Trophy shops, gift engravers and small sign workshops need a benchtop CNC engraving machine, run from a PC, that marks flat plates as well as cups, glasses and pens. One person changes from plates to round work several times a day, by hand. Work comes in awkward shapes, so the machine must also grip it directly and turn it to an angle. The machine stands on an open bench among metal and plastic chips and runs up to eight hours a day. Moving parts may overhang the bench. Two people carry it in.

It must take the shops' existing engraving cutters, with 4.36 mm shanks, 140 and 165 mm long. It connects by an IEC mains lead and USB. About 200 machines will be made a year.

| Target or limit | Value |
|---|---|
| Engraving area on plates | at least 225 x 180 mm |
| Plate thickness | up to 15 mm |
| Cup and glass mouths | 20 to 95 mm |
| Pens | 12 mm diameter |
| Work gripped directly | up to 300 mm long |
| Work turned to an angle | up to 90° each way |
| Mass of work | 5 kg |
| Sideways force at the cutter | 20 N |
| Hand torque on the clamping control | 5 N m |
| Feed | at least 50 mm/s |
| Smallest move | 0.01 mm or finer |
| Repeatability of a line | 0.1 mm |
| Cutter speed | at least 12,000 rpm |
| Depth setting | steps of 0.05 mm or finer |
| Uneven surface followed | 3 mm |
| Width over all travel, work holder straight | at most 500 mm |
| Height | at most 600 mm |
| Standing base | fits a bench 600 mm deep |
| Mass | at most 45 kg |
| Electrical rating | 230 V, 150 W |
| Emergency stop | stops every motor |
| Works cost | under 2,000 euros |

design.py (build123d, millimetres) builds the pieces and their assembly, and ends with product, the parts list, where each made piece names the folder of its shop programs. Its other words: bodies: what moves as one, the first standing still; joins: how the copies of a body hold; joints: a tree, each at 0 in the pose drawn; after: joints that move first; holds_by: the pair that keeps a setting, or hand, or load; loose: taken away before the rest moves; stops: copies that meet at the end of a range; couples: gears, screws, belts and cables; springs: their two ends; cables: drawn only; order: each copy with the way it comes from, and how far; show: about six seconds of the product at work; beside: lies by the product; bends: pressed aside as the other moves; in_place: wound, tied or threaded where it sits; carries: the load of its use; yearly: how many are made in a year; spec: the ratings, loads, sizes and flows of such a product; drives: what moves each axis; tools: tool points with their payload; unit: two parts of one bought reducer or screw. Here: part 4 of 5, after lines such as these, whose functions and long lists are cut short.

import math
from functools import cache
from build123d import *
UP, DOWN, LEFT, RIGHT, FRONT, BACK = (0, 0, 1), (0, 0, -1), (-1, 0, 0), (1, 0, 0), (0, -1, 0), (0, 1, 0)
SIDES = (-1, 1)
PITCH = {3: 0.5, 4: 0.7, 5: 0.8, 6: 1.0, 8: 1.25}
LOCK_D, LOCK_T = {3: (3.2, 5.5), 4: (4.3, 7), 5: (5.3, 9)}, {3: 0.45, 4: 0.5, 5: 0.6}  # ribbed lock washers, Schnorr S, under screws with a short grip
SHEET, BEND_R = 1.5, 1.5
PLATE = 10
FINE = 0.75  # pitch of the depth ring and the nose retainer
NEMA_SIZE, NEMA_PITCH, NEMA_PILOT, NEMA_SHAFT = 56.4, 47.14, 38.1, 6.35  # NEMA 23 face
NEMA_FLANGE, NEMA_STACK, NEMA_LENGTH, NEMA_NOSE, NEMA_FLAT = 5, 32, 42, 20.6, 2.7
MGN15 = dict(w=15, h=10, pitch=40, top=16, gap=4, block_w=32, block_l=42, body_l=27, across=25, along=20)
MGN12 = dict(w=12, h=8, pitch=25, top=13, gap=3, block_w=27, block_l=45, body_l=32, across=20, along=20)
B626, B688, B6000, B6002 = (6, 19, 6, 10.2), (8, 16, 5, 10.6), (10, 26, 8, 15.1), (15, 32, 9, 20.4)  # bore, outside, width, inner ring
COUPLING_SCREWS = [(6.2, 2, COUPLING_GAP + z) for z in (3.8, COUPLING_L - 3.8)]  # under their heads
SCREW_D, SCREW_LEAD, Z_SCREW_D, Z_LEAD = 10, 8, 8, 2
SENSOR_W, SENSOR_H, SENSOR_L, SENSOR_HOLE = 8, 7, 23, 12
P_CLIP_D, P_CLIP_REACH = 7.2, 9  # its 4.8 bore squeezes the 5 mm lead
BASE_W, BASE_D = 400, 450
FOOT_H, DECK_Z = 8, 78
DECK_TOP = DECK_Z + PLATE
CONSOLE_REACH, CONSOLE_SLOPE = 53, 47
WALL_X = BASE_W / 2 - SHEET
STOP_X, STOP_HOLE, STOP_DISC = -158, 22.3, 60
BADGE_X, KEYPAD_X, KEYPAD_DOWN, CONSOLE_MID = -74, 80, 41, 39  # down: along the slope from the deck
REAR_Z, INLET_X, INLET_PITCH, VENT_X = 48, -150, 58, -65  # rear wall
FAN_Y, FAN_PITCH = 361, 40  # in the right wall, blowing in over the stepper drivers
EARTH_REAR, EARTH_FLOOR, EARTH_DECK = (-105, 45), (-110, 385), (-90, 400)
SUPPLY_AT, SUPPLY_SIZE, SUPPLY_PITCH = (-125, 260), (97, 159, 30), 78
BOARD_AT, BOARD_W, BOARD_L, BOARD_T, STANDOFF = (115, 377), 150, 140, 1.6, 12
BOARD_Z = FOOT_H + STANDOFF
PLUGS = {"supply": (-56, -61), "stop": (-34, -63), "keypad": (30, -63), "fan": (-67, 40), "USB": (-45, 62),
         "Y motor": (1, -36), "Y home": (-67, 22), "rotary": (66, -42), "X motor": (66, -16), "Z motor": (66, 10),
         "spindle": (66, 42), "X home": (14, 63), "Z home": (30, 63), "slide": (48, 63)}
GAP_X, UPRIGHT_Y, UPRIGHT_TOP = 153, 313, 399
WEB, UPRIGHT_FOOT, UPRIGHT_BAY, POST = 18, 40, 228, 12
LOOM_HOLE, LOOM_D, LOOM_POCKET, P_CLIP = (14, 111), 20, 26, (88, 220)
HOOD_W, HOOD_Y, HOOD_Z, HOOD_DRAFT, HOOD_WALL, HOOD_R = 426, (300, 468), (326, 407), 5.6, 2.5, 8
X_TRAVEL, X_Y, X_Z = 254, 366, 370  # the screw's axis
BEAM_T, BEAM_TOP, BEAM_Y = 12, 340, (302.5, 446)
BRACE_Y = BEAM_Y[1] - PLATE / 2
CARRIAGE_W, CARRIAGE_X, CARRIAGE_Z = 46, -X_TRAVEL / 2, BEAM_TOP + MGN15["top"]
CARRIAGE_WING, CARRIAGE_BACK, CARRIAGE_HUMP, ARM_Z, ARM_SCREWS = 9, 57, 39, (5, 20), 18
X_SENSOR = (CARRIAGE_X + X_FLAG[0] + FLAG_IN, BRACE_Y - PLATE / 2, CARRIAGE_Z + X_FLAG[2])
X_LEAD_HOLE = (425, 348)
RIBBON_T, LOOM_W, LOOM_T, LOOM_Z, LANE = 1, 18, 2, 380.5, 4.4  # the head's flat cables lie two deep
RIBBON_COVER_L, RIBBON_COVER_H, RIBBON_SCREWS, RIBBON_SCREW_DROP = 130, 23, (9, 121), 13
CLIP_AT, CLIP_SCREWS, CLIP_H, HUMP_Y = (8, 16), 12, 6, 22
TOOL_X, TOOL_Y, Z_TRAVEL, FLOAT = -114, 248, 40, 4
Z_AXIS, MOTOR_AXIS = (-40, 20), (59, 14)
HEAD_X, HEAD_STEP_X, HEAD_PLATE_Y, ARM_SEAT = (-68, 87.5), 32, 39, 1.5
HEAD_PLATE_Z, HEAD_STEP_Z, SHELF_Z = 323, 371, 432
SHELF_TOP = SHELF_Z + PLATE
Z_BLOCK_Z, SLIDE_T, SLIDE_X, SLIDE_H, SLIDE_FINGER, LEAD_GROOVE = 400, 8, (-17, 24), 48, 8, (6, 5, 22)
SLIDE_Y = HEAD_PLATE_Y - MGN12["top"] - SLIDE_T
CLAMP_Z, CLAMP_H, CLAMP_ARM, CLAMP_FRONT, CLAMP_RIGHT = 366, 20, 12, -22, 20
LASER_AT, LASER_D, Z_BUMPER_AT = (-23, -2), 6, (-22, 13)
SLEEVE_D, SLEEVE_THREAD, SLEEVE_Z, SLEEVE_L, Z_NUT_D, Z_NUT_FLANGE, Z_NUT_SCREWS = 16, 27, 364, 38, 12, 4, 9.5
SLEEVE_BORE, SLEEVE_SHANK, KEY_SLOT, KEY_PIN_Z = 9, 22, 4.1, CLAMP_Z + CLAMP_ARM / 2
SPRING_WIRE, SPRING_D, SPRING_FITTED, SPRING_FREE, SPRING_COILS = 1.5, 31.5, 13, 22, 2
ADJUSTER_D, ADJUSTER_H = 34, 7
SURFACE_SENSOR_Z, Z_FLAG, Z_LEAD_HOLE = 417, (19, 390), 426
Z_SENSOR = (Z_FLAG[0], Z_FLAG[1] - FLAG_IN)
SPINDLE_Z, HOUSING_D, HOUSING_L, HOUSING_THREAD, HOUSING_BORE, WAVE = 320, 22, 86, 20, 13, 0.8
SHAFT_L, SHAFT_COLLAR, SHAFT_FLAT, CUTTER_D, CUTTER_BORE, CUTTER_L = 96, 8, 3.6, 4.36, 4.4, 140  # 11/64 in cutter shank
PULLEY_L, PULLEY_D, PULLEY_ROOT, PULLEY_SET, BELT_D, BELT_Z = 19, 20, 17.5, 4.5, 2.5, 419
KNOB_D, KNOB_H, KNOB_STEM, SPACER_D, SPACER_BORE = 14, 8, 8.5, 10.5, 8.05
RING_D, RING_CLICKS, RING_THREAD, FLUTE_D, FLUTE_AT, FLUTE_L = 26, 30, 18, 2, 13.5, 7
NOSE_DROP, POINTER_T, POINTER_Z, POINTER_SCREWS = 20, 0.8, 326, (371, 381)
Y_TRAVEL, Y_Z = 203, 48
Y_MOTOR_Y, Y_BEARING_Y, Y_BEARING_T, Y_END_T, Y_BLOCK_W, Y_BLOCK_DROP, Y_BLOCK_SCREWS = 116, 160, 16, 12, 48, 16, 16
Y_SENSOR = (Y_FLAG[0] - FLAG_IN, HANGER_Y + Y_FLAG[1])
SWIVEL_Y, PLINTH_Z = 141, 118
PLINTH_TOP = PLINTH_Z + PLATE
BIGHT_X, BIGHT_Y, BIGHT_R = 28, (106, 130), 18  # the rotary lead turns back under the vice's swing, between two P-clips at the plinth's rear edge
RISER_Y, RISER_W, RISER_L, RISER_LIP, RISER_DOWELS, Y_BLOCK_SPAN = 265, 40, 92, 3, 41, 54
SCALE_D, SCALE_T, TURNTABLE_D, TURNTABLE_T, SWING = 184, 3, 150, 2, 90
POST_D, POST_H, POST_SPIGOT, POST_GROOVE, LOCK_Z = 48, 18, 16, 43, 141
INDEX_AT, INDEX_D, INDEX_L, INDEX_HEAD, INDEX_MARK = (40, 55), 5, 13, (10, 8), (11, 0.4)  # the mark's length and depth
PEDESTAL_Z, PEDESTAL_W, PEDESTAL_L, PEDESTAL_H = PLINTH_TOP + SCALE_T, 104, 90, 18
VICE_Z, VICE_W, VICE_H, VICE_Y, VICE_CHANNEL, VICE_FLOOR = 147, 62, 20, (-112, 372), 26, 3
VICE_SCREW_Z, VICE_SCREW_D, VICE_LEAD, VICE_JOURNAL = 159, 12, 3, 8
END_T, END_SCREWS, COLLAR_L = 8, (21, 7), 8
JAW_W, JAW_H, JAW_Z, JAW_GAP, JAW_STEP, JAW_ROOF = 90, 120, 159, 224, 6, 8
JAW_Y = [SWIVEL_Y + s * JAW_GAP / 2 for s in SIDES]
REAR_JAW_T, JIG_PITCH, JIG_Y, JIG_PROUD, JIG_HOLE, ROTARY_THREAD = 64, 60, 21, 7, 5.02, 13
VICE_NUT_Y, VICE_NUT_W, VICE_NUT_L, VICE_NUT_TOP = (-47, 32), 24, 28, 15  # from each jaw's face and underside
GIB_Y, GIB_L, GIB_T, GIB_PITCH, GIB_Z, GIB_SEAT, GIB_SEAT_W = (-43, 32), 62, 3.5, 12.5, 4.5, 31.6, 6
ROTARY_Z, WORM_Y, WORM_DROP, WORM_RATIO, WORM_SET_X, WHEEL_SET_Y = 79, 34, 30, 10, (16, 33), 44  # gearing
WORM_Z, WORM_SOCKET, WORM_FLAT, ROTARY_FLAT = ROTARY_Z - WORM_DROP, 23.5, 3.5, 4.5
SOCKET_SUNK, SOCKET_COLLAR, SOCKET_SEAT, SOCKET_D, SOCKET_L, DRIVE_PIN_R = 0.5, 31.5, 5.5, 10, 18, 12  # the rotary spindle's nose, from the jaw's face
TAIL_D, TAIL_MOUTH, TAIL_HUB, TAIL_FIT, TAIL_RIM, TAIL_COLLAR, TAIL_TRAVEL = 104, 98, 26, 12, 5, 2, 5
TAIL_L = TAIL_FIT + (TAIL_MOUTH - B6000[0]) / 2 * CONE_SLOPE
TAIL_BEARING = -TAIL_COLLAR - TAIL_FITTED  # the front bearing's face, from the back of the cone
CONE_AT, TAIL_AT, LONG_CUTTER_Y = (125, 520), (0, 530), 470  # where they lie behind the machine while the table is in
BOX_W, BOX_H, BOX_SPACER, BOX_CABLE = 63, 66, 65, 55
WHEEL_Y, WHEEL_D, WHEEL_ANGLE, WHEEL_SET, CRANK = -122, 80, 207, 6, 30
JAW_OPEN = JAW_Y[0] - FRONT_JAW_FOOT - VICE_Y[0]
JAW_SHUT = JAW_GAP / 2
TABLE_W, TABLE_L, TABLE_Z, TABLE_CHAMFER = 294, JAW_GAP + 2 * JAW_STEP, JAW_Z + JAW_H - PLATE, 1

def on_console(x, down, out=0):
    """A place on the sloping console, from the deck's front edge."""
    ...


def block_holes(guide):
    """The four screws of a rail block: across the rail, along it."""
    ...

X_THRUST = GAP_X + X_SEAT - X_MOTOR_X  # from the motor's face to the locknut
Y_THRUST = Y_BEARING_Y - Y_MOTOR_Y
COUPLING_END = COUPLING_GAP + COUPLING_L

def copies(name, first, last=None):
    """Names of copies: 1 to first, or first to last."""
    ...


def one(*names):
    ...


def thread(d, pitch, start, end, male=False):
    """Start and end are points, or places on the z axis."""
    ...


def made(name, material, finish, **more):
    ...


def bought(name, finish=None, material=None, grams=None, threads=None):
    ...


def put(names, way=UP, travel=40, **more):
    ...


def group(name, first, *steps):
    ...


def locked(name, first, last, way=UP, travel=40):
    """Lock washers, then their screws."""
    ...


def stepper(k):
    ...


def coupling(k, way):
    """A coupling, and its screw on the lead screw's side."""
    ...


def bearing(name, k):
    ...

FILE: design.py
def cable(d, corners, finish="black rubber"):
    """A lead through corners (body, x, y, z), each rounded to a little over three diameters."""
    points = [Vector(*c[1:]) for c in corners]
    runs = [b - a for a, b in zip(points, points[1:])]
    stations = [(corners[0][0], points[0], runs[0])]
    for k, (a, b) in enumerate(zip(runs, runs[1:]), 1):
        reach = min(max(3.4 * d * math.tan(math.radians(a.get_angle(b)) / 2), 2 * d), 0.49 * a.length, 0.49 * b.length)
        stations += [(corners[k][0], points[k] - a.normalized() * reach, a), (corners[k][0], points[k] + b.normalized() * reach, b)]
    stations.append((corners[-1][0], points[-1], runs[-1]))
    return {"d": d, "finish": finish, "through": [[body, [round(v, 1) for v in p], [round(v, 3) for v in way.normalized()]] for body, p, way in stations]}


def on(body, *points):
    return [(body, *p) for p in points]


def plug(name, rise=52):
    """From a socket on the main board, upward."""
    x, y = BOARD_AT[0] + PLUGS[name][0], BOARD_AT[1] + PLUGS[name][1]
    return on("base", (x, y, BOARD_Z + BOARD_T), (x, y, rise))


LOOM_X, LOOM_Y = GAP_X + LOOM_HOLE[0], UPRIGHT_Y + LOOM_HOLE[1]


def riser(name, x, lane, z):
    """From the board through a service loop, and up the right upright."""
    far, level = 268 + lane * LANE, 56 + lane * LANE
    return plug(name, level) + on("base", (x - 42, far, level), (x, far, level), (x, LOOM_Y + lane * LANE, level), (x, LOOM_Y + lane * LANE, z))


def head_lead(d, name, lane, rest):
    """A flat cable along the brace, on edge through a level rolling loop of R24, over the carriage and through the hood's slot; behind the head it is rolled into a sleeve."""
    x, z, behind = CARRIAGE_X + CLIP_AT[0] + lane * LANE, LOOM_Z + lane * LANE, HOOD_Y[0] - 0.3
    rear, front = BRACE_Y - PLATE / 2 + LOOM_T / 2, X_Y + HUMP_Y + 0.8 + LOOM_T / 2
    top, low, r = CARRIAGE_Z + CARRIAGE_HUMP + LOOM_T / 2, CARRIAGE_Z + CARRIAGE_WING + 5.5, (rear - front) / 2
    loop = CARRIAGE_X - 1
    sleeve = on("carriage", (x - 4, behind, SHELF_Z - 24))
    fixed = cable(RIBBON_T, riser(name, LOOM_X, lane, z) + on("base", (GAP_X, rear - 7, z), (RIBBON_COVER_L + 8, rear, z), (0, rear, z)), "grey plastic")
    rolling = [["carriage", [loop - r * v, front + r + r * u, z], [-u, -v, 0]] for u, v in ((1, 0), (0, 1))]
    moving = cable(RIBBON_T, on("carriage", (loop, front, z), (CARRIAGE_X + CARRIAGE_W / 2 - 6, front, z), (x, front, top), (x, X_Y - 12, top), (x - 4, X_Y - 24, top),
                                (x - 4, X_Y - 43, low), (x - 4, behind, low)) + sleeve)
    return [fixed | {"through": fixed["through"] + rolling + moving["through"]}, cable(d, sleeve + rest(x - 4, behind))]


ALU, SHEET_STEEL, STAINLESS, BRASS, TURNED_STEEL = "aluminium 6061-T6", "steel DC01", "stainless steel 303", "brass C360", "free-cutting steel 11SMnPb30"
BLACK, ANODISED, GREY, SILVER = "#1b1b1d paint", "#202124 anodised", "#85878a paint", "aluminium"
STEPPER = "NEMA 23 stepper motor 57 x 42, 1.8 deg, 0.55 N m, 2 A"
SPINDLE_MOTOR = "57 mm brushless motor 24 V 50 W 7000 rpm with Hall sensors"
X_SET, Y_SET = (f"lead screw {SCREW_D} x {SCREW_LEAD} x {n}, PTFE coated, ends machined, with anti-backlash nut" for n in (322, 286))
Z_SET = f"lead screw {Z_SCREW_D} x {Z_LEAD} x 108, PTFE coated, ends machined, with flange nut"
VICE_SET = "lead screw Tr12 x 3, left and right hand, with two bronze block nuts"
WORM_SET = "worm reducer set, module 1, 4 starts, 40 teeth"
STOP_UNIT = "emergency stop switch 22 mm, twist release, 2 NC, 24 V 3 A"
WHEEL_UNIT = "two-spoke handwheel 80 with revolving grip"
BLOCK_THREADS = {guide["w"]: [thread(3, 0.5, (u, v, guide["top"]), (u, v, guide["top"] - 4)) for u, v in block_holes(guide)] for guide in (MGN15, MGN12)}
HAND_TURN = 360 / VICE_LEAD  # degrees of the handwheel for each mm of a jaw
TABLE_LIFT = PLATE + JIG_PROUD + 0.1
TAIL_LINE = [*TAIL_AT, TAIL_L - TAIL_BEARING]
TOOL_POINT = [TOOL_X, TOOL_Y, SPINDLE_Z - NOSE_DROP]
Z_LINE = (TOOL_X + Z_AXIS[0], TOOL_Y + Z_AXIS[1])
SLOPE_OUT = (0, -math.sin(math.radians(CONSOLE_SLOPE)), math.cos(math.radians(CONSOLE_SLOPE)))
SLOPE_IN = tuple(-v for v in SLOPE_OUT)
STOP_BACK = tuple((Pos(0, 0, DECK_Z) * on_console(STOP_X, CONSOLE_MID, -29)).position)
KEYPAD_TAIL = tuple((Pos(0, 0, DECK_Z) * on_console(KEYPAD_X, KEYPAD_DOWN, -6)).position)
TERMINAL_Y, TERMINAL_Z = SUPPLY_AT[1] + SUPPLY_SIZE[1] / 2 - 7, FOOT_H + SHEET + 16
ROTARY_Y, BOX_X, BOX_Z = JAW_Y[1] + WORM_Y, JAW_W / 2 + BOX_CABLE, JAW_Z + WORM_Z
X_HOME_Y, SLIDE_LEAD = X_SENSOR[1] - SENSOR_H / 2, (TOOL_X, TOOL_Y + SLIDE_Y + LEAD_GROOVE[1] / 2, CLAMP_Z + LEAD_GROOVE[2] + 4)
Z_HOME_X, Z_HOME_Y = TOOL_X + Z_SENSOR[0], TOOL_Y + HEAD_PLATE_Y - SENSOR_H / 2
P_CLIP_X, P_CLIP_Z = BASE_W / 2 - WEB - P_CLIP_D / 2, DECK_TOP + P_CLIP[1] - P_CLIP_REACH
BIGHT_IN, BIGHT_OUT, BIGHT_FRONT, BIGHT_Z = BIGHT_X + BIGHT_R, BIGHT_X - BIGHT_R, SWIVEL_Y + BIGHT_Y[0], PLINTH_TOP + P_CLIP_D / 2
COUPLING_KEY = {1: DOWN, 2: FRONT, 3: FRONT}  # the side from which a coupling's screws are reached; for X's, the carriage is run to the right
WHEEL_OUT = (math.cos(math.radians(WHEEL_ANGLE)), 0, math.sin(math.radians(WHEEL_ANGLE)))

product = {
    "name": "Bench engraver",
    "yearly": 200,
    "pieces": {
        **made("Console shell", SHEET_STEEL, BLACK), **made("Bottom panel", SHEET_STEEL, BLACK), **made("Deck", ALU, ANODISED),
        **made("Main board", "FR4", "green"), **made("Warning label", "PET", "#e3d514 plastic"),
        **made("Console badge", "acrylic", "#0e0e10 plastic"), **made("Fascia badge", "acrylic", "#0e0e10 plastic"),
        **made("Left upright", ALU, ANODISED), **made("Right upright", ALU, ANODISED), **made("X beam", ALU, ANODISED), **made("Rear brace", ALU, ANODISED),
        **made("Ribbon cover", SHEET_STEEL, "#4a4b4e paint"), **made("Fascia", "aluminium 6063-T6", SILVER), **made("Hood", "ABS", "#1b1b1d plastic"),
        **made("X carriage", ALU, ANODISED), **made("Bearing retainer", "mild steel S235", "zinc steel"),
        **made("Head plate", ALU, ANODISED), **made("Motor shelf", ALU, ANODISED), **made("Z foot", ALU, ANODISED), **made("Slide plate", ALU, ANODISED),
        **made("Spindle block", ALU, ANODISED), **made("Head cover", SHEET_STEEL, BLACK), **made("Head floor", "aluminium 5052-H32", ANODISED),
        **made("Cutter hatch", SHEET_STEEL, BLACK), **made("Surface flag", SHEET_STEEL, "zinc steel"),
        **made("Nut sleeve", BRASS, "brass", threads=[thread(SLEEVE_THREAD, 1, SLEEVE_SHANK, SLEEVE_L, True)]),
        **made("Spring adjuster", ALU, ANODISED, threads=[thread(SLEEVE_THREAD, 1, 0, ADJUSTER_H)]),
        **made("Pressure spring", "spring steel", "steel"),
        **made("Spindle housing", STAINLESS, "stainless steel", threads=[thread(HOUSING_THREAD, FINE, 0, 10, True)]),
        **made("Spindle shaft", STAINLESS, "stainless steel"), **made("Bearing spacer", STAINLESS, "stainless steel"),
        **made("Spindle pulley", ALU, SILVER, threads=[thread(8, 1, SHAFT_L - HOUSING_L, PULLEY_L)]), **made("Motor drum", ALU, SILVER),
        **made("Cutter knob", BRASS, "brass", threads=[thread(8, 1, -KNOB_STEM, -1.5, True)]),
        **made("Depth ring", STAINLESS, "stainless steel", threads=[thread(HOUSING_THREAD, FINE, -1, 10), thread(RING_THREAD, FINE, -10, -5.5, True)]),
        **made("Nose retainer", STAINLESS, "stainless steel", threads=[thread(RING_THREAD, FINE, 2.3, 8)]),
        **made("Nose", "acetal (POM)", "white plastic"), **made("Pointer", "stainless spring steel 301", "stainless steel", flexible=True),
        **made("Y motor bracket", ALU, SILVER), **made("Y bearing block", ALU, SILVER), **made("Y end block", ALU, SILVER), **made("Y hanger", ALU, SILVER),
        **made("Y riser", ALU, ANODISED), **made("Chip trough", SHEET_STEEL, "zinc steel"),
        **made("Plinth plate", ALU, GREY), **made("Front skirt", SHEET_STEEL, GREY), **made("Side skirt", SHEET_STEEL, GREY),
        **made("Swivel post", TURNED_STEEL, "zinc steel"), **made("Scale disc", "acetal (POM)", "#1e1e22 plastic"),
        **made("Pedestal", ALU, ANODISED, threads=[thread(6, 1, *[(s * x, 0, LOCK_Z - PEDESTAL_Z) for x in (PEDESTAL_W / 2 - 14, POST_D / 2)]) for s in SIDES]),
        **made("Vice beam", "steel C45", "blackened steel"), **made("Vice end plate", ALU, ANODISED), **made("Gib", BRASS, "brass"),
        **made("Front jaw", ALU, SILVER), **made("Rear jaw", ALU, SILVER), **made("Gear cover", ALU, SILVER), **made("Motor box", SHEET_STEEL, BLACK),
        **made("Worm shaft", STAINLESS, "stainless steel"), **made("Rotary cone", ALU, ANODISED),
        **made("Rotary spindle", STAINLESS, "stainless steel", threads=[thread(B6000[0], 1, REAR_JAW_T + PLATE - 0.5, REAR_JAW_T + PLATE + ROTARY_THREAD, True)]),
        **made("Table", ALU, SILVER), **made("Rule", "aluminium 5052-H32", ANODISED), **made("Holding mat", "silicone", "#eceef4 plastic"),
        **made("Tail cone", ALU, ANODISED), **made("Tail shaft", STAINLESS, "stainless steel"), **made("Tail spring", "spring steel", "steel"),
        **made("Tail housing", ALU, ANODISED), **made("Index pin", STAINLESS, "stainless steel"),

        "Stepper flange": bought(STEPPER, SILVER, "aluminium", 45), "Stepper stator": bought(STEPPER, "#19191b paint", "steel", 290),
        "Stepper cap": bought(STEPPER, SILVER, "aluminium", 45), "Stepper rotor": bought(STEPPER, "steel", "steel", 90),
        "Spindle motor flange": bought(SPINDLE_MOTOR, SILVER, "aluminium", 60), "Spindle motor stator": bought(SPINDLE_MOTOR, "#19191b paint", "steel", 350),
        "Spindle motor cap": bought(SPINDLE_MOTOR, SILVER, "aluminium", 70), "Spindle motor rotor": bought(SPINDLE_MOTOR, "steel", "steel", 120),
        "X screw": bought(X_SET, "blackened steel", "stainless steel", 170, [thread(6, 1, X_THRUST, X_THRUST + 10, True)]),
        "X nut": bought(X_SET, "white plastic", "acetal", 8),
        "Y screw": bought(Y_SET, "blackened steel", "stainless steel", 145, [thread(6, 1, COUPLING_END + 1, Y_THRUST, True)]),
        "Y nut": bought(Y_SET, "white plastic", "acetal", 8),
        "Z screw": bought(Z_SET, "blackened steel", "stainless steel", 35), "Z nut": bought(Z_SET, "bronze", "bronze", 22),
        "Coupling": bought("clamping beam coupling 19 x 25, bores 6.35 and 5", SILVER, "aluminium", 13,
                           [thread(3, 0.5, (x, -0.5, z), (x, -7, z)) for x, _, z in COUPLING_SCREWS]),
        "X rail": bought("linear guide MGN15C, rail 304", "steel", "steel", 320), "X block": bought("linear guide MGN15C, rail 304", "steel", "steel", 59, BLOCK_THREADS[15]),
        "Y rail": bought("linear guide MGN15C, rail 300, two blocks", "steel", "steel", 318),
        "Y block": bought("linear guide MGN15C, rail 300, two blocks", "steel", "steel", 59, BLOCK_THREADS[15]),
        "Z rail": bought("linear guide MGN12H, rail 100", "steel", "steel", 65), "Z block": bought("linear guide MGN12H, rail 100", "steel", "steel", 54, BLOCK_THREADS[12]),
        # The spindle's bearings have C3 clearance.
        **{f"{name} bearing {ring}": bought(f"BEARING {size}") for name, size in (("Screw", 626), ("Spindle", 688), ("Rotary", 6000), ("Socket", 6002), ("Tail", 6000))
           for ring in ("inner", "outer")},

        "Wave spring": bought("wave spring 15.8 x 13.4, free height 1.6, 15 N", "steel", "spring steel", 0.3),
        "Belt": bought("round polyurethane belt 2.5 x 200", "#4a4438 plastic", "TPU", 1.2),
        "Cutter": bought("engraving cutter 4.36 x 140, carbide tip 0.3", "steel", "steel", 16),
        "Long cutter": bought("engraving cutter 4.36 x 165, carbide tip 0.3", "steel", "steel", 19),
        "Stepper driver": bought("DRV8825 stepper driver carrier with heat sink 9 x 9 x 12, 2.2 A a phase in moving air", SILVER, "aluminium", 4),
        "Laser pointer": bought("laser pointer module 6 x 18, red, 5 V, under 1 mW", "brass", "brass", 3),
        "Proximity switch": bought("inductive proximity switch 8 x 7 x 23, 24 V, NPN, 2.5 mm on steel", "black plastic", "PBT", 3),
        "Cable clip": bought("flat cable clamp 18 x 2", "black plastic", "PA6", 1.5),
        "Ribbon clip": bought("self-adhesive flat cable clamp 18 x 2", "black plastic", "PA6", 1), "P-clip": bought("P-clip for a 5 mm cable", "black plastic", "PA6", 1),
        "Bearing shim": bought("shim ring 16 x 19 x 0.2", "steel", "steel", 0.1), "Earth washer": bought("serrated lock washer DIN 6798 A4.3", "zinc steel", "steel", 0.2),
        **{f"{name} lock washer": bought(f"ribbed lock washer Schnorr S{m}, {LOCK_D[m][0]} x {LOCK_D[m][1]} x {LOCK_T[m]}", "blackened steel", "spring steel")
           for m, names in {3: ["Panel", "Supply", "Skirt"], 4: ["Trough", "Fascia", "Floor"], 5: ["Y mount", "Head"]}.items() for name in names},
        "Vice screw": bought(VICE_SET, "steel", "steel", 370),
        "Front vice nut": bought(VICE_SET, "bronze", "bronze", 95, [thread(8, 1.25, VICE_NUT_TOP, VICE_NUT_TOP - 8.5)]),
        "Rear vice nut": bought(VICE_SET, "bronze", "bronze", 98),
        "Vice bush": bought("flanged plain bush 8 x 10 x 9", "bronze", "bronze", 3),
        "Thrust collar": bought("shaft collar DIN 705 A8", "zinc steel", "steel", 9, [thread(4, 0.7, (8, 0, COLLAR_L / 2), (4, 0, COLLAR_L / 2))]),
        "Handwheel": bought(WHEEL_UNIT, "#17171a plastic", "PA6-GF30", 75, [thread(4, 0.7, (11, 0, WHEEL_SET), (4, 0, WHEEL_SET))]),
        "Handwheel cap": bought(WHEEL_UNIT, "#5c5e5a paint", "aluminium", 1), "Handwheel grip": bought(WHEEL_UNIT, "#17171a plastic", "PA6-GF30", 18),
        "Clamp lever": bought("adjustable clamp lever 63, M6 x 40", "#17171a plastic", "PA6-GF30", 32, [thread(6, 1, 0, 40, True)]),
        "Star knob": bought("star knob 27, M4 x 20", "#17171a plastic", "PA6-GF30", 9, [thread(4, 0.7, 0, 20, True)]),
        "Worm": bought(WORM_SET, "steel", "steel", 55, [thread(3, 0.5, (8, 0, WORM_SET_X[0]), (4, 0, WORM_SET_X[0]))]),
        "Worm wheel": bought(WORM_SET, "bronze", "bronze", 120, [thread(4, 0.7, (9.5, 0, WHEEL_SET_Y - WORM_Y), (5, 0, WHEEL_SET_Y - WORM_Y))]),
        "Box spacer": bought("hexagon spacer M4 x 65, male and female", "zinc steel", "steel", 21, [thread(4, 0.7, -12, 0, True), thread(4, 0.7, BOX_SPACER, BOX_SPACER - 10)]),
        "Grommet": bought("rubber grommet 5 x 9", "black rubber", "rubber", 0.5),
        "Foot": bought("screw-on rubber foot 22 x 8 with steel washer", "black rubber", "rubber", 4),
        "Keypad": bought("membrane keypad, 16 keys and 4 LEDs, self-adhesive, 5 V", "#2e2f44 plastic", "PET", 15),
        "Stop legend": bought("emergency stop legend disc 60", "#e3d514 plastic", "PC", 3),
        "Stop switch": bought(STOP_UNIT, "black plastic", "PA6", 28, [thread(22, 1, -14, -2.5, True)]),
        "Stop button": bought(STOP_UNIT, "#d8392e plastic", "PA6", 8),
        "Stop ring nut": bought("ring nut M22 x 1", "black plastic", "PA6", 2, [thread(22, 1, -6 - SHEET, -1 - SHEET)]),
        "Mains inlet": bought("IEC C14 inlet with filter, 2 A fuse and two-pole switch, 250 V", "black plastic", "PA6 V0", 75),
        "Power supply": bought("enclosed power supply 110-240 V to 24 V 6.5 A 150 W", SILVER, "aluminium", 480,
                               [thread(3, 0.5, (0, s * SUPPLY_PITCH / 2, 0), (0, s * SUPPLY_PITCH / 2, 5)) for s in SIDES]),
        "Fan": bought("fan 50 x 10, 24 V 1.5 W, with M3 inserts", "black plastic", "PBT", 18,
                      [thread(3, 0.5, (u * FAN_PITCH / 2, v * FAN_PITCH / 2, 0), (u * FAN_PITCH / 2, v * FAN_PITCH / 2, 10)) for u in SIDES for v in SIDES]),
        **{name: bought(size, "blackened steel") for size, names in {
            "ISO10642 M5x16": ["Deck screw"], "ISO7380 M3x6": ["Panel screw"], "ISO7380 M4x10": ["Fascia screw", "Hood screw"],
            "ISO7380 M4x8": ["Box screw", "Floor screw"], "ISO4762 M4x10": ["Motor screw"], "ISO4762 M5x30": ["Beam screw", "Brace screw"]}.items() for name in names},
        # Set screws, the grease plug, the jaw stud and all screws of rails, nuts, retainers and flags go in with medium threadlocker.
        **{name: bought(size) for size, names in {
            "ISO4762 M5x8": ["Home flag"], "ISO7380 M4x6": ["Earth screw"], "ISO4026 M6x8": ["Grease plug"], "DIN6799 5": ["E-clip"], "CLINCH M3": ["Panel nut", "Inlet nut"],
            "ISO4762 M3x8": ["Z rail screw", "Z block screw", "Coupling screw"], "ISO4762 M3x10": ["X rail screw", "Y rail screw"],
            "ISO4762 M3x12": ["X block screw", "Y block screw"], "ISO4762 M4x10": ["Slide screw"], "ISO4762 M4x20": ["Pinch screw"],
            "ISO4762 M4x12": ["Shelf screw", "Z foot screw", "Gear cover screw"], "ISO4762 M5x12": ["Y mount screw", "Hanger screw"],
            "ISO4762 M5x16": ["Head screw", "Pedestal screw"], "ISO4762 M5x20": ["Riser screw", "Post screw"], "ISO4762 M6x25": ["Upright bolt"],
            "ISO7380 M3x5": ["Pointer screw"], "ISO7380 M3x6": ["Supply screw", "Board screw", "Skirt screw"], "ISO7380 M3x8": ["Rear screw", "Fan screw", "Ribbon screw", "P-clip screw"],
            "ISO7380 M3x10": ["Clip screw", "Z nut screw", "Retainer screw"], "ISO7380 M3x12": ["Nut screw", "Switch screw"], "ISO7380 M4x8": ["Trough screw"],
            "ISO7380 M4x10": ["Foot screw"], "ISO7380 M5x16": ["End plate screw"], "ISO10642 M3x8": ["Rule screw"],
            "ISO4026 M3x4": ["Short set screw"], "ISO4026 M3x5": ["Hub set screw"], "ISO4026 M3x16": ["Nut set screw"], "ISO4026 M4x4": ["Collar set screw"],
            "ISO4026 M4x5": ["Wheel set screw"], "ISO4026 M5x16": ["Gib screw"], "ISO4026 M6x35": ["Keeper screw"],
            "ISO4032 M4": ["Earth nut"], "ISO4035 M5": ["Gib nut"], "ISO4035 M6": ["Keeper nut"], "ISO10511 M10x1": ["Rotary locknut"],
            "ISO7040 M6": ["Screw locknut"], "DIN1587 M8": ["Dome nut"], "ROD M8x20": ["Jaw stud"],
            "ISO2338 4x12": ["Key pin"], "ISO2338 8x16": ["Swivel stop pin"], "ISO2338 5x16": ["Jig pin"], "ISO2338 6x16": ["Upright dowel"],
            "ISO2338 4x8": ["Datum pin", "Dowel"], "ISO2338 3x8": ["Cover pin", "Drive pin"], "ISO2338 10x36": ["Cone shank"], "MAGNET 6x3": ["Cover magnet"],
            "ISO7089 M8": ["Jaw washer"], "ISO7089 M6": ["Tail washer"], "ISO4762 M6x10": ["Tail screw"],
            "CLINCH M4": ["Foot nut"], "CLINCH M5": ["Deck nut"], "STANDOFF M3x12": ["Standoff"], "STUD M4x12": ["Earth stud"], "FOOT 8x3": ["Bumper"]}.items() for name in names},
    },
    "bodies": {
        "base": one("Console shell", "Deck"),
        "stop button": one("Stop button"),
        "y screw": [*one("Stepper rotor", "Coupling", "Y screw", "Screw locknut"), *copies("Screw bearing inner", 3), *copies("Coupling screw", 2)],
        "plinth": [*one("Plinth plate", "Front skirt", "Y hanger", "Y nut", "Swivel post", "Swivel stop pin", "Scale disc"), *copies("Side skirt", 2), *copies("Skirt screw", 8),
                   *copies("Y rail", 2), *copies("Y rail screw", 16), *copies("Hanger screw", 2), *copies("Nut screw", 2), *copies("Post screw", 3), "Home flag-1",
                   *copies("Datum pin", 3, 4), *copies("Skirt lock washer", 8), *copies("P-clip", 2, 3), *copies("P-clip screw", 2, 3)],
        "x screw": ["Stepper rotor-2", "Coupling-2", "X screw-1", "Screw locknut-2", *copies("Screw bearing inner", 4, 5), *copies("Coupling screw", 3, 4)],
        "carriage": [*one("X carriage", "X nut", "Cable clip", "Ribbon clip", "Head plate", "Motor shelf", "Z foot", "Z rail", "Head cover", "Head floor", "Cutter hatch", "Spindle motor flange",
                          "Spindle motor stator", "Spindle motor cap"), *stepper(3)[:3], *copies("X block", 2), *copies("X block screw", 8),
                     *copies("Nut screw", 3, 4), *copies("Clip screw", 2), *copies("Head screw", 2), *copies("Shelf screw", 4), *copies("Z foot screw", 2),
                     *copies("Z rail screw", 4), *copies("Cover pin", 3), *copies("Cover magnet", 2), *copies("Datum pin", 5, 6), *copies("Motor screw", 9, 16), *copies("Bumper", 5, 6),
                     *copies("Floor screw", 2), *copies("Floor lock washer", 2), *copies("Head lock washer", 2), "Screw bearing outer-6", "Proximity switch-3", "Switch screw-3", "Home flag-2"],
        "z screw": ["Stepper rotor-3", "Coupling-3", "Z screw-1", "Screw bearing inner-6", "E-clip-1", *copies("Coupling screw", 5, 6)],
        "z slide": [*one("Slide plate", "Z block", "Spindle block", "Pinch screw", "Key pin", "Laser pointer", "Spindle housing", "Wave spring", "Pointer",
                         "Pressure spring", "Belt"), *copies("Z block screw", 4), *copies("Slide screw", 2), *copies("Pointer screw", 2),
                    *copies("Spindle bearing outer", 2), *copies("Dowel", 3, 4), "Proximity switch-4", "Switch screw-4", "Home flag-3"],
        "z nut": [*one("Nut sleeve", "Z nut", "Surface flag"), *copies("Z nut screw", 2)],
        "adjuster": one("Spring adjuster"),
        "spindle": [*one("Spindle shaft", "Bearing spacer", "Spindle pulley", "Cutter knob", "Cutter", "Hub set screw", "Short set screw"), *copies("Spindle bearing inner", 2)],
        "drum": [*one("Spindle motor rotor", "Motor drum"), "Hub set screw-2"],
        "depth ring": one("Depth ring", "Nose retainer", "Nose"),
        "vice": [*one("Pedestal", "Vice beam", "Keeper screw", "Keeper nut"), *copies("Pedestal screw", 4), *copies("Vice end plate", 2),
                 *copies("End plate screw", 4), *copies("Vice bush", 2)],
        "lever": one("Clamp lever"),
        "index pin": one("Index pin"),
        "handwheel": [*one("Vice screw", "Handwheel", "Handwheel cap", "Handwheel grip", "Wheel set screw"), *copies("Thrust collar", 2), *copies("Collar set screw", 2)],
        "front jaw": [*one("Front jaw", "Front vice nut", "Jaw stud", "Jaw washer", "Dome nut", "Gib"), *copies("Gib screw", 4), *copies("Gib nut", 4), *copies("Jig pin", 2)],
        "star knob": one("Star knob"),
        "rear jaw": [*one("Rear jaw", "Rear vice nut", "Nut set screw", "Gear cover", "Grease plug", "Motor box", "Grommet"), "Gib-2", *copies("Gib screw", 5, 8), *copies("Gib nut", 5, 8),
                     *copies("Jig pin", 3, 4), *stepper(4)[:3], *copies("Motor screw", 17, 18), *copies("Box spacer", 2), *copies("Box screw", 2),
                     *copies("Gear cover screw", 4), *one("Rotary bearing outer", "Socket bearing outer"), "Screw bearing outer-7", "Bearing retainer-3", *copies("Retainer screw", 5, 6)],
        "worm": [*one("Worm shaft", "Worm"), "Stepper rotor-4", "Screw bearing inner-7", "E-clip-2", *copies("Short set screw", 2, 3)],
        "cone": [*one("Rotary spindle", "Worm wheel", "Rotary locknut", "Rotary bearing inner", "Socket bearing inner"), "Wheel set screw-2"],
        "table": [*one("Table", "Rule", "Holding mat"), *copies("Rule screw", 2)],
        "tail races": [*copies("Tail bearing inner", 2), "Tail spring-1"],
        "tail housing": ["Tail housing-1", *copies("Tail bearing outer", 2)],
    },
    # For round work the table comes out, the rotary cone goes into the spindle and the tail housing into the front jaw.
    "beside": one("Rotary cone", "Cone shank", "Drive pin", "Long cutter", "Tail cone", "Tail shaft", "Tail screw"),
    "joins": [
        *[[name, "Console shell-1", "press"] for name in (*copies("Deck nut", 4), *copies("Inlet nut", 2), "Earth stud-1")],
        *[[name, "Bottom panel-1", "press"] for name in (*copies("Foot nut", 4), *copies("Panel nut", 9), *copies("Standoff", 6), "Earth stud-2")],
        *[[name, "Deck-1", "press"] for name in (*copies("Upright dowel", 4), *copies("Dowel", 5, 10))],
        *[[name, "Deck-1", "glue"] for name in copies("Warning label", 2)],
        ["Keypad-1", "Console shell-1", "glue"], ["Console badge-1", "Console shell-1", "glue"], ["Fascia badge-1", "Fascia-1", "glue"], ["Ribbon clip-1", "X carriage-1", "glue"],
        *[[f"Bumper-{k}", host, "glue"] for k, host in enumerate(one("Y bearing block", "Y end block", "Left upright", "Right upright", "Z foot", "Motor shelf"), 1)],
        *[[f"Coupling-{k}", shaft, "clamp"] for k, screw in enumerate(one("Y screw", "X screw", "Z screw"), 1) for shaft in (screw, f"Stepper rotor-{k}")],
        ["Screw bearing outer-3", "Y end block-1", "press"], ["E-clip-1", "Z screw-1", "snap"], ["E-clip-2", "Worm shaft-1", "snap"],
        ["Screw bearing inner-6", "Z screw-1", "press"], ["Screw bearing outer-6", "Z foot-1", "press"], ["Screw bearing inner-7", "Worm shaft-1", "press"],
        *[[name, "Spindle shaft-1", "press"] for name in copies("Spindle bearing inner", 2)],
        ["Socket bearing outer-1", "Rear jaw-1", "press"], ["Rotary bearing outer-1", "Gear cover-1", "press"],
        *[[name, "Rotary cone-1", "press"] for name in one("Cone shank", "Drive pin")], ["Tail shaft-1", "Tail cone-1", "press"],
        *[[name, "Tail housing-1", "press"] for name in copies("Tail bearing outer", 2)],
        *[[f"{name}-{2 * k + j}", host, "press"] for name, hosts in (("Datum pin", one("X beam", "Plinth plate", "Head plate")), ("Dowel", one("Deck", "Spindle block")))
          for k, host in enumerate(hosts) for j in (1, 2)],
        *[[name, "Head plate-1", "press"] for name in copies("Cover pin", 3)],
        *[join for name in copies("Cover magnet", 2) for join in ([name, "Head plate-1", "glue"], ["Head cover-1", name, "magnet"])],
        *[[name, "Main board-1", "solder"] for name in copies("Stepper driver", 4)],
        ["Spindle housing-1", "Spindle block-1", "clamp"], ["Key pin-1", "Spindle block-1", "press"], ["Laser pointer-1", "Spindle block-1", "glue"],
        ["Swivel stop pin-1", "Plinth plate-1", "press"], *[[f"Vice bush-{k}", f"Vice end plate-{k}", "press"] for k in (1, 2)],
        *[[f"Jig pin-{k}", jaw, "rests"] for k, jaw in enumerate(one("Front jaw", "Front jaw", "Rear jaw", "Rear jaw"), 1)],
        ["Grommet-1", "Motor box-1", "snap"], ["Cutter hatch-1", "Motor shelf-1", "rests"],
        ["Holding mat-1", "Table-1", "rests"],  # it also clings by its own tack, and peels off
    ],
    "joints": [
        {"name": "x", "type": "slide", "on": "base", "moves": "carriage", "at": [CARRIAGE_X, X_Y, X_Z], "axis": RIGHT, "range": [0, X_TRAVEL]},
        {"name": "y", "type": "slide", "on": "base", "moves": "plinth", "at": [0, RISER_Y, PLINTH_Z], "axis": BACK, "range": [0, Y_TRAVEL]},
        {"name": "z", "type": "slide", "on": "carriage", "moves": "z slide", "at": [TOOL_X, TOOL_Y + HEAD_PLATE_Y, Z_BLOCK_Z], "axis": UP, "range": [-Z_TRAVEL, 0]},
        {"name": "spindle", "type": "hinge", "on": "z slide", "moves": "spindle", "at": [TOOL_X, TOOL_Y, CLAMP_Z], "axis": UP},
        {"name": "x screw", "type": "hinge", "on": "base", "moves": "x screw", "at": [0, X_Y, X_Z], "axis": RIGHT},
        {"name": "y screw", "type": "hinge", "on": "base", "moves": "y screw", "at": [0, Y_BEARING_Y, Y_Z], "axis": BACK},
        {"name": "z screw", "type": "hinge", "on": "carriage", "moves": "z screw", "at": [*Z_LINE, SHELF_Z], "axis": UP},
        {"name": "drum", "type": "hinge", "on": "carriage", "moves": "drum", "at": [TOOL_X + MOTOR_AXIS[0], TOOL_Y + MOTOR_AXIS[1], SHELF_Z], "axis": UP},
        {"name": "float", "type": "slide", "on": "z slide", "moves": "z nut", "at": [*Z_LINE, KEY_PIN_Z], "axis": UP, "range": [-FLOAT, 0]},
        {"name": "pressure", "type": "screw", "on": "z nut", "moves": "adjuster", "at": [*Z_LINE, CLAMP_Z + CLAMP_ARM + SPRING_FITTED], "axis": UP, "pitch": 1, "range": [-720, 1440],
         "holds_by": ["Pressure spring-1", "Spring adjuster-1"]},
        {"name": "depth", "type": "screw", "on": "z slide", "moves": "depth ring", "at": [TOOL_X, TOOL_Y, SPINDLE_Z], "axis": UP, "pitch": FINE, "range": [-360, 360],
         "holds_by": ["Pointer-1", "Depth ring-1"]},
        # Swung aside, the vice shortens Y's free stroke (127 at 90 deg one way, 124 the other, about 14 at 45 deg); the controller is given the limit with the angle.
        {"name": "swivel", "type": "hinge", "on": "plinth", "moves": "vice", "at": [0, SWIVEL_Y, LOCK_Z], "axis": UP, "range": [-SWING, SWING],
         "after": {"swivel lock": 90, "index": INDEX_L + 1}, "holds_by": ["Clamp lever-1", "Swivel post-1"]},
        {"name": "index", "type": "slide", "on": "vice", "moves": "index pin", "at": [INDEX_AT[0], SWIVEL_Y + INDEX_AT[1], PEDESTAL_Z], "axis": UP, "range": [0, INDEX_L + 1], "loose": True},
        {"name": "swivel lock", "type": "screw", "on": "vice", "moves": "lever", "at": [-PEDESTAL_W / 2, SWIVEL_Y, LOCK_Z], "axis": LEFT, "pitch": PITCH[6], "range": [0, 90]},
        {"name": "handwheel", "type": "hinge", "on": "vice", "moves": "handwheel", "at": [0, VICE_Y[0], VICE_SCREW_Z], "axis": BACK,
         "range": [-JAW_OPEN * HAND_TURN, JAW_SHUT * HAND_TURN], "after": {"jaw lock": 90}, "holds_by": ["Vice screw-1", "Front vice nut-1"]},
        {"name": "front jaw", "type": "slide", "on": "vice", "moves": "front jaw", "at": [0, JAW_Y[0], JAW_Z], "axis": BACK, "range": [-JAW_OPEN, JAW_SHUT]},
        {"name": "jaw lock", "type": "screw", "on": "front jaw", "moves": "star knob", "at": [-JAW_W / 2, JAW_Y[0] + GIB_Y[0], JAW_Z + GIB_Z], "axis": LEFT, "pitch": PITCH[4], "range": [0, 90]},
        {"name": "rear jaw", "type": "slide", "on": "vice", "moves": "rear jaw", "at": [0, JAW_Y[1], JAW_Z], "axis": FRONT, "range": [-JAW_OPEN, JAW_SHUT]},
        {"name": "rotary", "type": "hinge", "on": "rear jaw", "moves": "cone", "at": [0, ROTARY_Y, JAW_Z + ROTARY_Z], "axis": BACK},
        {"name": "worm", "type": "hinge", "on": "rear jaw", "moves": "worm", "at": [0, ROTARY_Y, BOX_Z], "axis": RIGHT},
        {"name": "table", "type": "slide", "on": "rear jaw", "moves": "table", "at": [0, SWIVEL_Y, TABLE_Z], "axis": UP, "range": [0, TABLE_LIFT],
         "loose": True},  # at work both jaws grip it; it lifts out once they are eased
        {"name": "tail spring", "type": "slide", "on": "base", "moves": "tail races", "at": TAIL_LINE, "axis": DOWN, "range": [0, TAIL_TRAVEL]},
        {"name": "tail", "type": "hinge", "on": "tail races", "moves": "tail housing", "at": TAIL_LINE, "axis": UP},
        {"name": "stop", "type": "slide", "on": "base", "moves": "stop button", "at": STOP_BACK, "axis": SLOPE_IN, "range": [0, 4], "holds_by": ["Stop button-1", "Stop switch-1"]},
    ],
    "stops": [
        {"joint": "x", "at": 0, "between": ["X carriage-1", "Bumper-3"]}, {"joint": "x", "at": X_TRAVEL, "between": ["X carriage-1", "Bumper-4"]},
        {"joint": "y", "at": 0, "between": ["Y hanger-1", "Bumper-1"]}, {"joint": "y", "at": Y_TRAVEL, "between": ["Y hanger-1", "Bumper-2"]},
        {"joint": "z", "at": -Z_TRAVEL, "between": ["Spindle block-1", "Bumper-5"]}, {"joint": "z", "at": 0, "between": ["Slide plate-1", "Bumper-6"]},
        *[{"joint": "float", "at": at, "between": ["Nut sleeve-1", "Key pin-1"]} for at in (-FLOAT, 0)],
        *[{"joint": "swivel", "at": s * SWING, "between": ["Pedestal-1", "Swivel stop pin-1"]} for s in SIDES],
        {"joint": "handwheel", "at": -JAW_OPEN * HAND_TURN, "between": ["Front jaw-1", "Vice end plate-1"]},
        {"joint": "handwheel", "at": JAW_SHUT * HAND_TURN, "between": ["Front jaw-1", "Rear jaw-1"]},
        {"joint": "tail spring", "at": 0, "between": ["Tail washer-1", "Tail bearing inner-1"]},
        {"joint": "tail spring", "at": TAIL_TRAVEL, "between": ["Tail shaft-1", "Tail bearing inner-2"]},
    ],
    "couples": [
        {"follows": "x screw", "drive": "x", "ratio": -360 / SCREW_LEAD, "between": ["X screw-1", "X nut-1"], "unit": True},
        {"follows": "y screw", "drive": "y", "ratio": -360 / SCREW_LEAD, "between": ["Y screw-1", "Y nut-1"], "unit": True},
        {"follows": "z screw", "drive": "z", "ratio": -360 / Z_LEAD, "between": ["Z screw-1", "Z nut-1"], "unit": True},
        {"follows": "drum", "drive": "spindle", "between": ["Motor drum-1", "Spindle pulley-1"], "belt": "Belt-1"},
        {"follows": "front jaw", "drive": "handwheel", "ratio": 1 / HAND_TURN, "between": ["Front vice nut-1", "Vice screw-1"], "unit": True},
        {"follows": "rear jaw", "drive": "handwheel", "ratio": 1 / HAND_TURN, "between": ["Rear vice nut-1", "Vice screw-1"], "unit": True},
        {"follows": "worm", "drive": "rotary", "ratio": WORM_RATIO, "between": ["Worm-1", "Worm wheel-1"], "unit": True},
    ],
    "springs": [{"copy": "Pressure spring-1", "from": ["z slide", [*Z_LINE, CLAMP_Z + CLAMP_ARM]], "to": ["adjuster", [*Z_LINE, CLAMP_Z + CLAMP_ARM + SPRING_FITTED]]},
                {"copy": "Tail spring-1", "from": ["tail races", TAIL_LINE], "to": ["base", [*TAIL_AT, TAIL_L + TAIL_COLLAR]]}],
    "bends": [["Pointer-1", "Depth ring-1"]],
    # A stepper gives 0.3 N m running and 0.55 at rest; the 8 mm leads pass half of it, the 2 mm lead 30%, the worm 70%.
    # The rotary axis turns at its full 80 rpm only on thin work: a 12 mm pen takes 0.12 N m.
    # The spindle motor gives 0.068 N m at 2.5 A and is limited to 3 A; the belt halves that.
    "drives": [
        {"joint": "x", "by": ["Stepper stator-2", "Stepper rotor-2"], "rated": 115, "peak": 215, "speed": 60},
        {"joint": "y", "by": ["Stepper stator-1", "Stepper rotor-1"], "rated": 115, "peak": 215, "speed": 60},
        {"joint": "z", "by": ["Stepper stator-3", "Stepper rotor-3"], "rated": 250, "peak": 500, "speed": 18},
        {"joint": "rotary", "by": ["Stepper stator-4", "Stepper rotor-4"], "rated": 2, "peak": 3.8, "speed": 480},
        {"joint": "spindle", "by": ["Spindle motor stator-1", "Spindle motor rotor-1"], "rated": 0.032, "peak": 0.038, "speed": 84000},
    ],
    "tools": [{"on": "Cutter-1", "at": TOOL_POINT, "payload_kg": 0}, {"on": "Rotary spindle-1", "at": [0, JAW_Y[1] + SOCKET_SUNK, JAW_Z + ROTARY_Z], "payload_kg": 5}],
    "carries": [{"on": ["Table-1"], "newtons": 50}],
    # Mains: inlet with fuse and switch, 110 to 240 V, 2 A, to the supply; earth to the shell's stud, the panel's stud, the deck's screw and the supply, each on a masked spot.
    # 24 V, 6.5 A from the supply to J1: fan (J4), the four proximity switches and, through the stop button's first contact (J2), the coil of relay K1 and the precharge resistor.
    # The button's second contact grounds the drivers' enable line and the bridge's upper gates, so it stops all five motors without K1; U2 reads it, and checks that the rail falls.
    # Motor rail, 24 V behind K1, which closes once 47 ohms have charged the rail; 5.5 A at most, held to 5.3 A by U2 so that the 24 V side takes no more than 132 W: four DRV8825 with heat sinks in the fan's stream, at 2 A a phase,
    # for Y (J6), rotary (J7, set to 6,400 microsteps a turn), X (J8) and Z (J9), their fault lines to U2; a bridge of six MOSFETs at 2.5 A for the spindle and its Hall sensors (J10).
    # 5 V, 0.5 A from U1: controller U2, USB bridge U3, keypad (J3), Hall sensors and laser pointer.
    # Inputs: Y home (J11), X home (J12), Z home (J13), surface switch (J14, with the laser), USB (J5, clamped by the TVS array U4). There are no brakes or encoders.
    # The head's four leads are high-flex flat cable, 1 thick, with two cores for each motor phase.
    # Every lead to the bottom panel has a service loop of 200 or more, so that the panel lies beside the base while they are plugged in.
    "cables": [
        *[cable(2.5, on("base", (INLET_X + x, BASE_D - 42, REAR_Z), (INLET_X + x - 20, 370, 60), (INLET_X + x - 20, 220 + x, 60), (INLET_X + x, 220 + x, 56),
                        (INLET_X + x, TERMINAL_Y, 56), (INLET_X + x, TERMINAL_Y, TERMINAL_Z)), colour)
          for x, colour in ((-8, "brown plastic"), (2, "blue plastic"))],
        *[cable(2.5, on("base", *points), "#8fbf2a plastic") for points in (
            [(INLET_X + 14, BASE_D - 42, REAR_Z), (INLET_X + 14, 392, REAR_Z), (EARTH_REAR[0], 392, EARTH_REAR[1]), (EARTH_REAR[0], BASE_D - 12, EARTH_REAR[1])],
            [(EARTH_REAR[0], BASE_D - 12, EARTH_REAR[1]), (EARTH_REAR[0], 415, EARTH_REAR[1] - 4), (-76, 400, 66), (-76, 260, 66), (-96, 260, 66),
             (*EARTH_FLOOR, 66), (*EARTH_FLOOR, FOOT_H + 12)],
            [(EARTH_REAR[0], BASE_D - 12, EARTH_REAR[1]), (EARTH_REAR[0], 418, EARTH_REAR[1] + 4), (*EARTH_DECK, 52), (*EARTH_DECK, DECK_Z - 3)],
            [(*EARTH_FLOOR, FOOT_H + 12), (*EARTH_FLOOR, 44), (INLET_X + 12, TERMINAL_Y, 44), (INLET_X + 12, TERMINAL_Y, TERMINAL_Z)])],
        cable(5, plug("supply") + on("base", (42, 275, 20), (-45, 300, 20), (-66, TERMINAL_Y, 56), (-105, TERMINAL_Y, 56), (-105, TERMINAL_Y, TERMINAL_Z))),
        cable(4, plug("stop", 46) + on("base", (70, 180, 14), (45, 45, 14), (-60, 45, 14), (-60, 150, 14), (-110, 150, 14), (STOP_X + 25, 35, 14), (STOP_X, 12, 14), STOP_BACK)),
        cable(1, plug("keypad", 40) + on("base", (KEYPAD_X + 65, 90, 36), (KEYPAD_X + 45, 90, 36), (KEYPAD_X + 45, 200, 36), (KEYPAD_X + 25, 200, 36),
                                         (KEYPAD_X, -8, 30), KEYPAD_TAIL), "grey plastic"),
        cable(2.5, plug("fan", 68) + on("base", (100, 240, 68), (192, 240, 68), (192, 300, 60), (WALL_X - 5, FAN_Y - 25, 60))),
        cable(4, plug("Y motor", 46) + on("base", (104, 100, 46), (72, 100, 46), (72, 200, 40), (40, 200, 40), (60, Y_MOTOR_Y - 37, Y_Z), (NEMA_SIZE / 2, Y_MOTOR_Y - 37, Y_Z))),
        cable(3, plug("Y home", 60) + on("base", (58, 90, 66), (84, 90, 66), (84, Y_SENSOR[1], DECK_Z - SENSOR_H / 2), (Y_SENSOR[0] + SENSOR_L, Y_SENSOR[1], DECK_Z - SENSOR_H / 2))),
        cable(4, riser("X motor", LOOM_X - LANE, -0.5, 356) + on("base", (110, X_LEAD_HOLE[0], BEAM_TOP + 2.2), (-115, X_LEAD_HOLE[0], BEAM_TOP + 2.2), (-145, *X_LEAD_HOLE),
                                                                            (-196, *X_LEAD_HOLE), (-196, X_Y + NEMA_SIZE / 2, X_Z - 8))),
        cable(3, riser("X home", LOOM_X - LANE, 0.5, 356) + on("base", (110, X_HOME_Y, BEAM_TOP + 1.7), (-150, X_HOME_Y, BEAM_TOP + 1.7), (-150, X_HOME_Y, X_SENSOR[2]),
                                                                          (X_SENSOR[0] - SENSOR_L, X_HOME_Y, X_SENSOR[2]))),
        *head_lead(4, "spindle", 1.5, lambda x, y: on("carriage", (x, y, SHELF_TOP), (-102, 296, 447), (-93, 279, 448), (-81, 272, 456))),
        *head_lead(4, "Z motor", 0.5, lambda x, y: on("carriage", (x, y, SHELF_TOP), (-112, 293, 452), (-114, 279, 455), (Z_LINE[0] + NEMA_SIZE / 2, 276, 463))),
        *head_lead(4, "slide", -0.5, lambda x, y: on("carriage", (x, y, SHELF_TOP), (-116.5, 296, 480))
                   + on("z slide", (-93, 274, 480), (-99, 273, 436), (TOOL_X, SLIDE_LEAD[1], 420), SLIDE_LEAD)),
        *head_lead(2.5, "Z home", -1.5, lambda x, y: on("carriage", (x, y + 4, Z_LEAD_HOLE), (Z_HOME_X, y + 4, Z_LEAD_HOLE), (Z_HOME_X, Z_HOME_Y, Z_LEAD_HOLE),
                                                        (Z_HOME_X, Z_HOME_Y, Z_SENSOR[1] + SENSOR_L))),
        cable(2.5, on("z slide", SLIDE_LEAD, (-119, 262, 393), (-128, 260, 395), (-134.5, 246, 402), (-134.5, 244, SURFACE_SENSOR_Z), (-134.5, 259, SURFACE_SENSOR_Z))),
        cable(2.5, on("z slide", SLIDE_LEAD, (-119, 262, 389), (-128, 259, 390), (TOOL_X + LASER_AT[0], TOOL_Y + LASER_AT[1], 394),
                      (TOOL_X + LASER_AT[0], TOOL_Y + LASER_AT[1], CLAMP_Z + CLAMP_ARM))),
        # The rotary lead has two free loops: 380 from the upright's P-clip to the plinth's first, for Y, and 560 from the plinth's second to the motor box,
        # for the swivel and the jaw. The second loop lies behind the vice and rides with the plinth
        cable(5, riser("rotary", LOOM_X + 7, 0, 135) + on("base", (P_CLIP_X, LOOM_Y, P_CLIP_Z), (P_CLIP_X, 378, P_CLIP_Z), (150, 378, 206))
              + on("plinth", (142, 378, 154), (121, 376, 106), (BIGHT_IN, 364, 94), (BIGHT_IN, 302, BIGHT_Z),
                   (BIGHT_IN, BIGHT_FRONT, BIGHT_Z), (BIGHT_OUT, BIGHT_FRONT, BIGHT_Z), (BIGHT_OUT, 302, BIGHT_Z))
              + on("vice", (4, 400, 134), (4, 505, 140), (40, 549, 160), (88, 533, 192))
              + on("rear jaw", (BOX_X, 475, BOX_Z), (BOX_X, ROTARY_Y + 10, BOX_Z), (JAW_W / 2 + NEMA_LENGTH, ROTARY_Y, BOX_Z))),
    ],
    "order": [
        {"put": ["Console shell-1"]}, put(copies("Deck nut", 4), DOWN, 80), put("Earth stud-1", BACK), put("Earth washer-1", FRONT), put("Earth nut-1", FRONT),
        put(copies("Inlet nut", 2), FRONT), put("Mains inlet-1", BACK, 60), put(copies("Rear screw", 2), BACK), put("Fan-1", LEFT), put(copies("Fan screw", 4), RIGHT),
        put(one("Keypad", "Console badge", "Stop legend"), SLOPE_OUT), put(one("Stop switch", "Stop button"), SLOPE_OUT), put("Stop ring nut-1", SLOPE_IN, 30),
        group("deck", "Deck-1", put(copies("Dowel", 5, 10), DOWN), put(copies("Upright dowel", 4) + copies("Dowel", 2))),
        put("@deck"), put(copies("Deck screw", 4)), put(copies("Warning label", 2)),
        put("Proximity switch-1", DOWN, 80), put("Switch screw-1", DOWN, 80), put("Earth washer-3", DOWN, 80), put("Earth screw-1", DOWN, 80),
        group("Y drive", one("Y screw", "Y nut"),
              put("Y hanger-1", FRONT, 90), put(copies("Nut screw", 2), BACK), put("Home flag-1"),
              group("Y fixed end", "Y bearing block-1", put(bearing("Screw", 1), FRONT), put("Bearing shim-1", FRONT), put(bearing("Screw", 2), FRONT), put("Bearing retainer-1", FRONT),
                    put(copies("Retainer screw", 2), FRONT), put("Bumper-1", BACK)),
              put("@Y fixed end", FRONT, 60), put("Screw locknut-1", FRONT),
              group("Y far end", "Y end block-1", put(bearing("Screw", 3), FRONT), put("Bumper-2", FRONT)), put("@Y far end", BACK),
              *coupling(1, FRONT),
              group("Y motor", "Y motor bracket-1", put(stepper(1), FRONT), put(copies("Motor screw", 4), FRONT, 60)), put("@Y motor", FRONT)),
        put("@Y drive", DOWN, 130), *locked("Y mount", 1, 6), put("Coupling screw-1", COUPLING_KEY[1]), put("Chip trough-1", DOWN, 70), *locked("Trough", 1, 4, DOWN),
        group("plinth", "Plinth plate-1", put("Swivel stop pin-1"), put(copies("Datum pin", 3, 4), DOWN), put(copies("Y rail", 2), DOWN), put(copies("Y rail screw", 16), DOWN),
              put(["Front skirt-1", *copies("Side skirt", 2)], DOWN), *locked("Skirt", 1, 8, DOWN),
              put(["Y block-1", "Y block-3"], BACK, 110), put(["Y block-2", "Y block-4"], BACK, 60), put(copies("Y riser", 2), DOWN), put(copies("Y block screw", 16), DOWN)),
        put("@plinth"), put(copies("Riser screw", 4), DOWN, 80), put(copies("Hanger screw", 2)), put(copies("P-clip", 2, 3)), put(copies("P-clip screw", 2, 3)),
        put("Right upright-1"), put(copies("Upright bolt", 5, 8), DOWN, 80), put("P-clip-1", LEFT), put("P-clip screw-1", LEFT),
        group("X axis", "X beam-1", put(copies("Datum pin", 2)), put(copies("X rail", 2)), put(copies("X rail screw", 16)), put(copies("X block", 2), LEFT, 60),
              put("X carriage-1"), put("Home flag-2", BACK), put(copies("X block screw", 8)), put(one("X screw", "X nut"), RIGHT, 50), put(copies("Nut screw", 3, 4), RIGHT),
              put("Cable clip-1"), put(copies("Clip screw", 2)), put("Ribbon clip-1", BACK)),
        put("Bumper-4", LEFT), put("@X axis", LEFT, 50), put(copies("Beam screw", 4, 6), RIGHT, 60),
        put("Left upright-1", UP, 330), put(copies("Upright bolt", 4), DOWN, 80), put(copies("Beam screw", 3), LEFT, 60), put("Bumper-3", FRONT),
        group("brace", "Rear brace-1", put("Ribbon cover-1", FRONT), put(copies("Ribbon screw", 2), FRONT),
              put("Proximity switch-2", FRONT), put("Switch screw-2", FRONT)), put("@brace", UP, 70),
        put(copies("Brace screw", 2), LEFT, 60), put(copies("Brace screw", 3, 4), RIGHT, 60),
        put(bearing("Screw", 4), RIGHT), put("Bearing shim-2", RIGHT), put(bearing("Screw", 5), RIGHT),
        put("Bearing retainer-2", RIGHT), put(copies("Retainer screw", 3, 4), RIGHT), put("Screw locknut-2", RIGHT),
        group("X coupling", "Coupling-2", put(copies("Coupling screw", 3, 4), COUPLING_KEY[2], 20)), put("@X coupling", LEFT, 80),
        put(stepper(2), LEFT, 70), put(copies("Motor screw", 5, 8), LEFT, 60),
        put("Fascia-1", FRONT), *locked("Fascia", 1, 3, DOWN), put("Fascia badge-1", FRONT),
        group("head plate", "Head plate-1", put(copies("Datum pin", 5, 6), FRONT), put([*copies("Cover pin", 2), "Cover magnet-1"], LEFT), put(["Cover pin-3", "Cover magnet-2"], RIGHT)),
        put("@head plate", FRONT), *locked("Head", 1, 2, FRONT), put("Z rail-1", FRONT), put(copies("Z rail screw", 4), FRONT), put("Z block-1", UP, 60),
        put("Proximity switch-3", FRONT), put("Switch screw-3", FRONT),

        group("Z slide", "Spindle block-1", put(copies("Dowel", 3, 4), BACK), put("Laser pointer-1"), put("Pressure spring-1"),
              group("nut", "Nut sleeve-1", put("Spring adjuster-1")), put("@nut"), put("Key pin-1", LEFT),
              group("back", "Slide plate-1", put("Proximity switch-4", LEFT), put("Switch screw-4", LEFT), put("Home flag-3", BACK)),
              put("@back", BACK, 60), put(copies("Slide screw", 2), BACK),
              put(one("Z screw", "Z nut"), UP, 110), put("Surface flag-1"), put(copies("Z nut screw", 2))),
        put("@Z slide", FRONT, 80), put(copies("Z block screw", 4), FRONT),
        group("foot", "Z foot-1", put(bearing("Screw", 6), DOWN), put("Bumper-5")), put("@foot", DOWN, 20), put(copies("Z foot screw", 2), DOWN, 20), put("E-clip-1", LEFT, 15),
        *coupling(3, UP),
        group("spindle", "Spindle housing-1", put(bearing("Spindle", 1), DOWN), put("Spindle shaft-1", DOWN, 110), put("Bearing spacer-1", UP, 100), put("Wave spring-1"),
              put(bearing("Spindle", 2)), put("Spindle pulley-1"), put("Hub set screw-1", RIGHT)),
        put("@spindle", UP, 130), put("Pinch screw-1", RIGHT), put("Depth ring-1", DOWN, 30), put("Nose-1", DOWN, 20), put("Nose retainer-1", DOWN, 20),
        put("Pointer-1", RIGHT, 12), put(copies("Pointer screw", 2), RIGHT, 10),
        group("shelf", "Motor shelf-1", put("Bumper-6", DOWN)), put("@shelf"), put(copies("Shelf screw", 4)),
        put(stepper(3)), put([f"Spindle motor {part}-1" for part in ("flange", "stator", "cap", "rotor")]), put(copies("Motor screw", 9, 16), UP, 80),
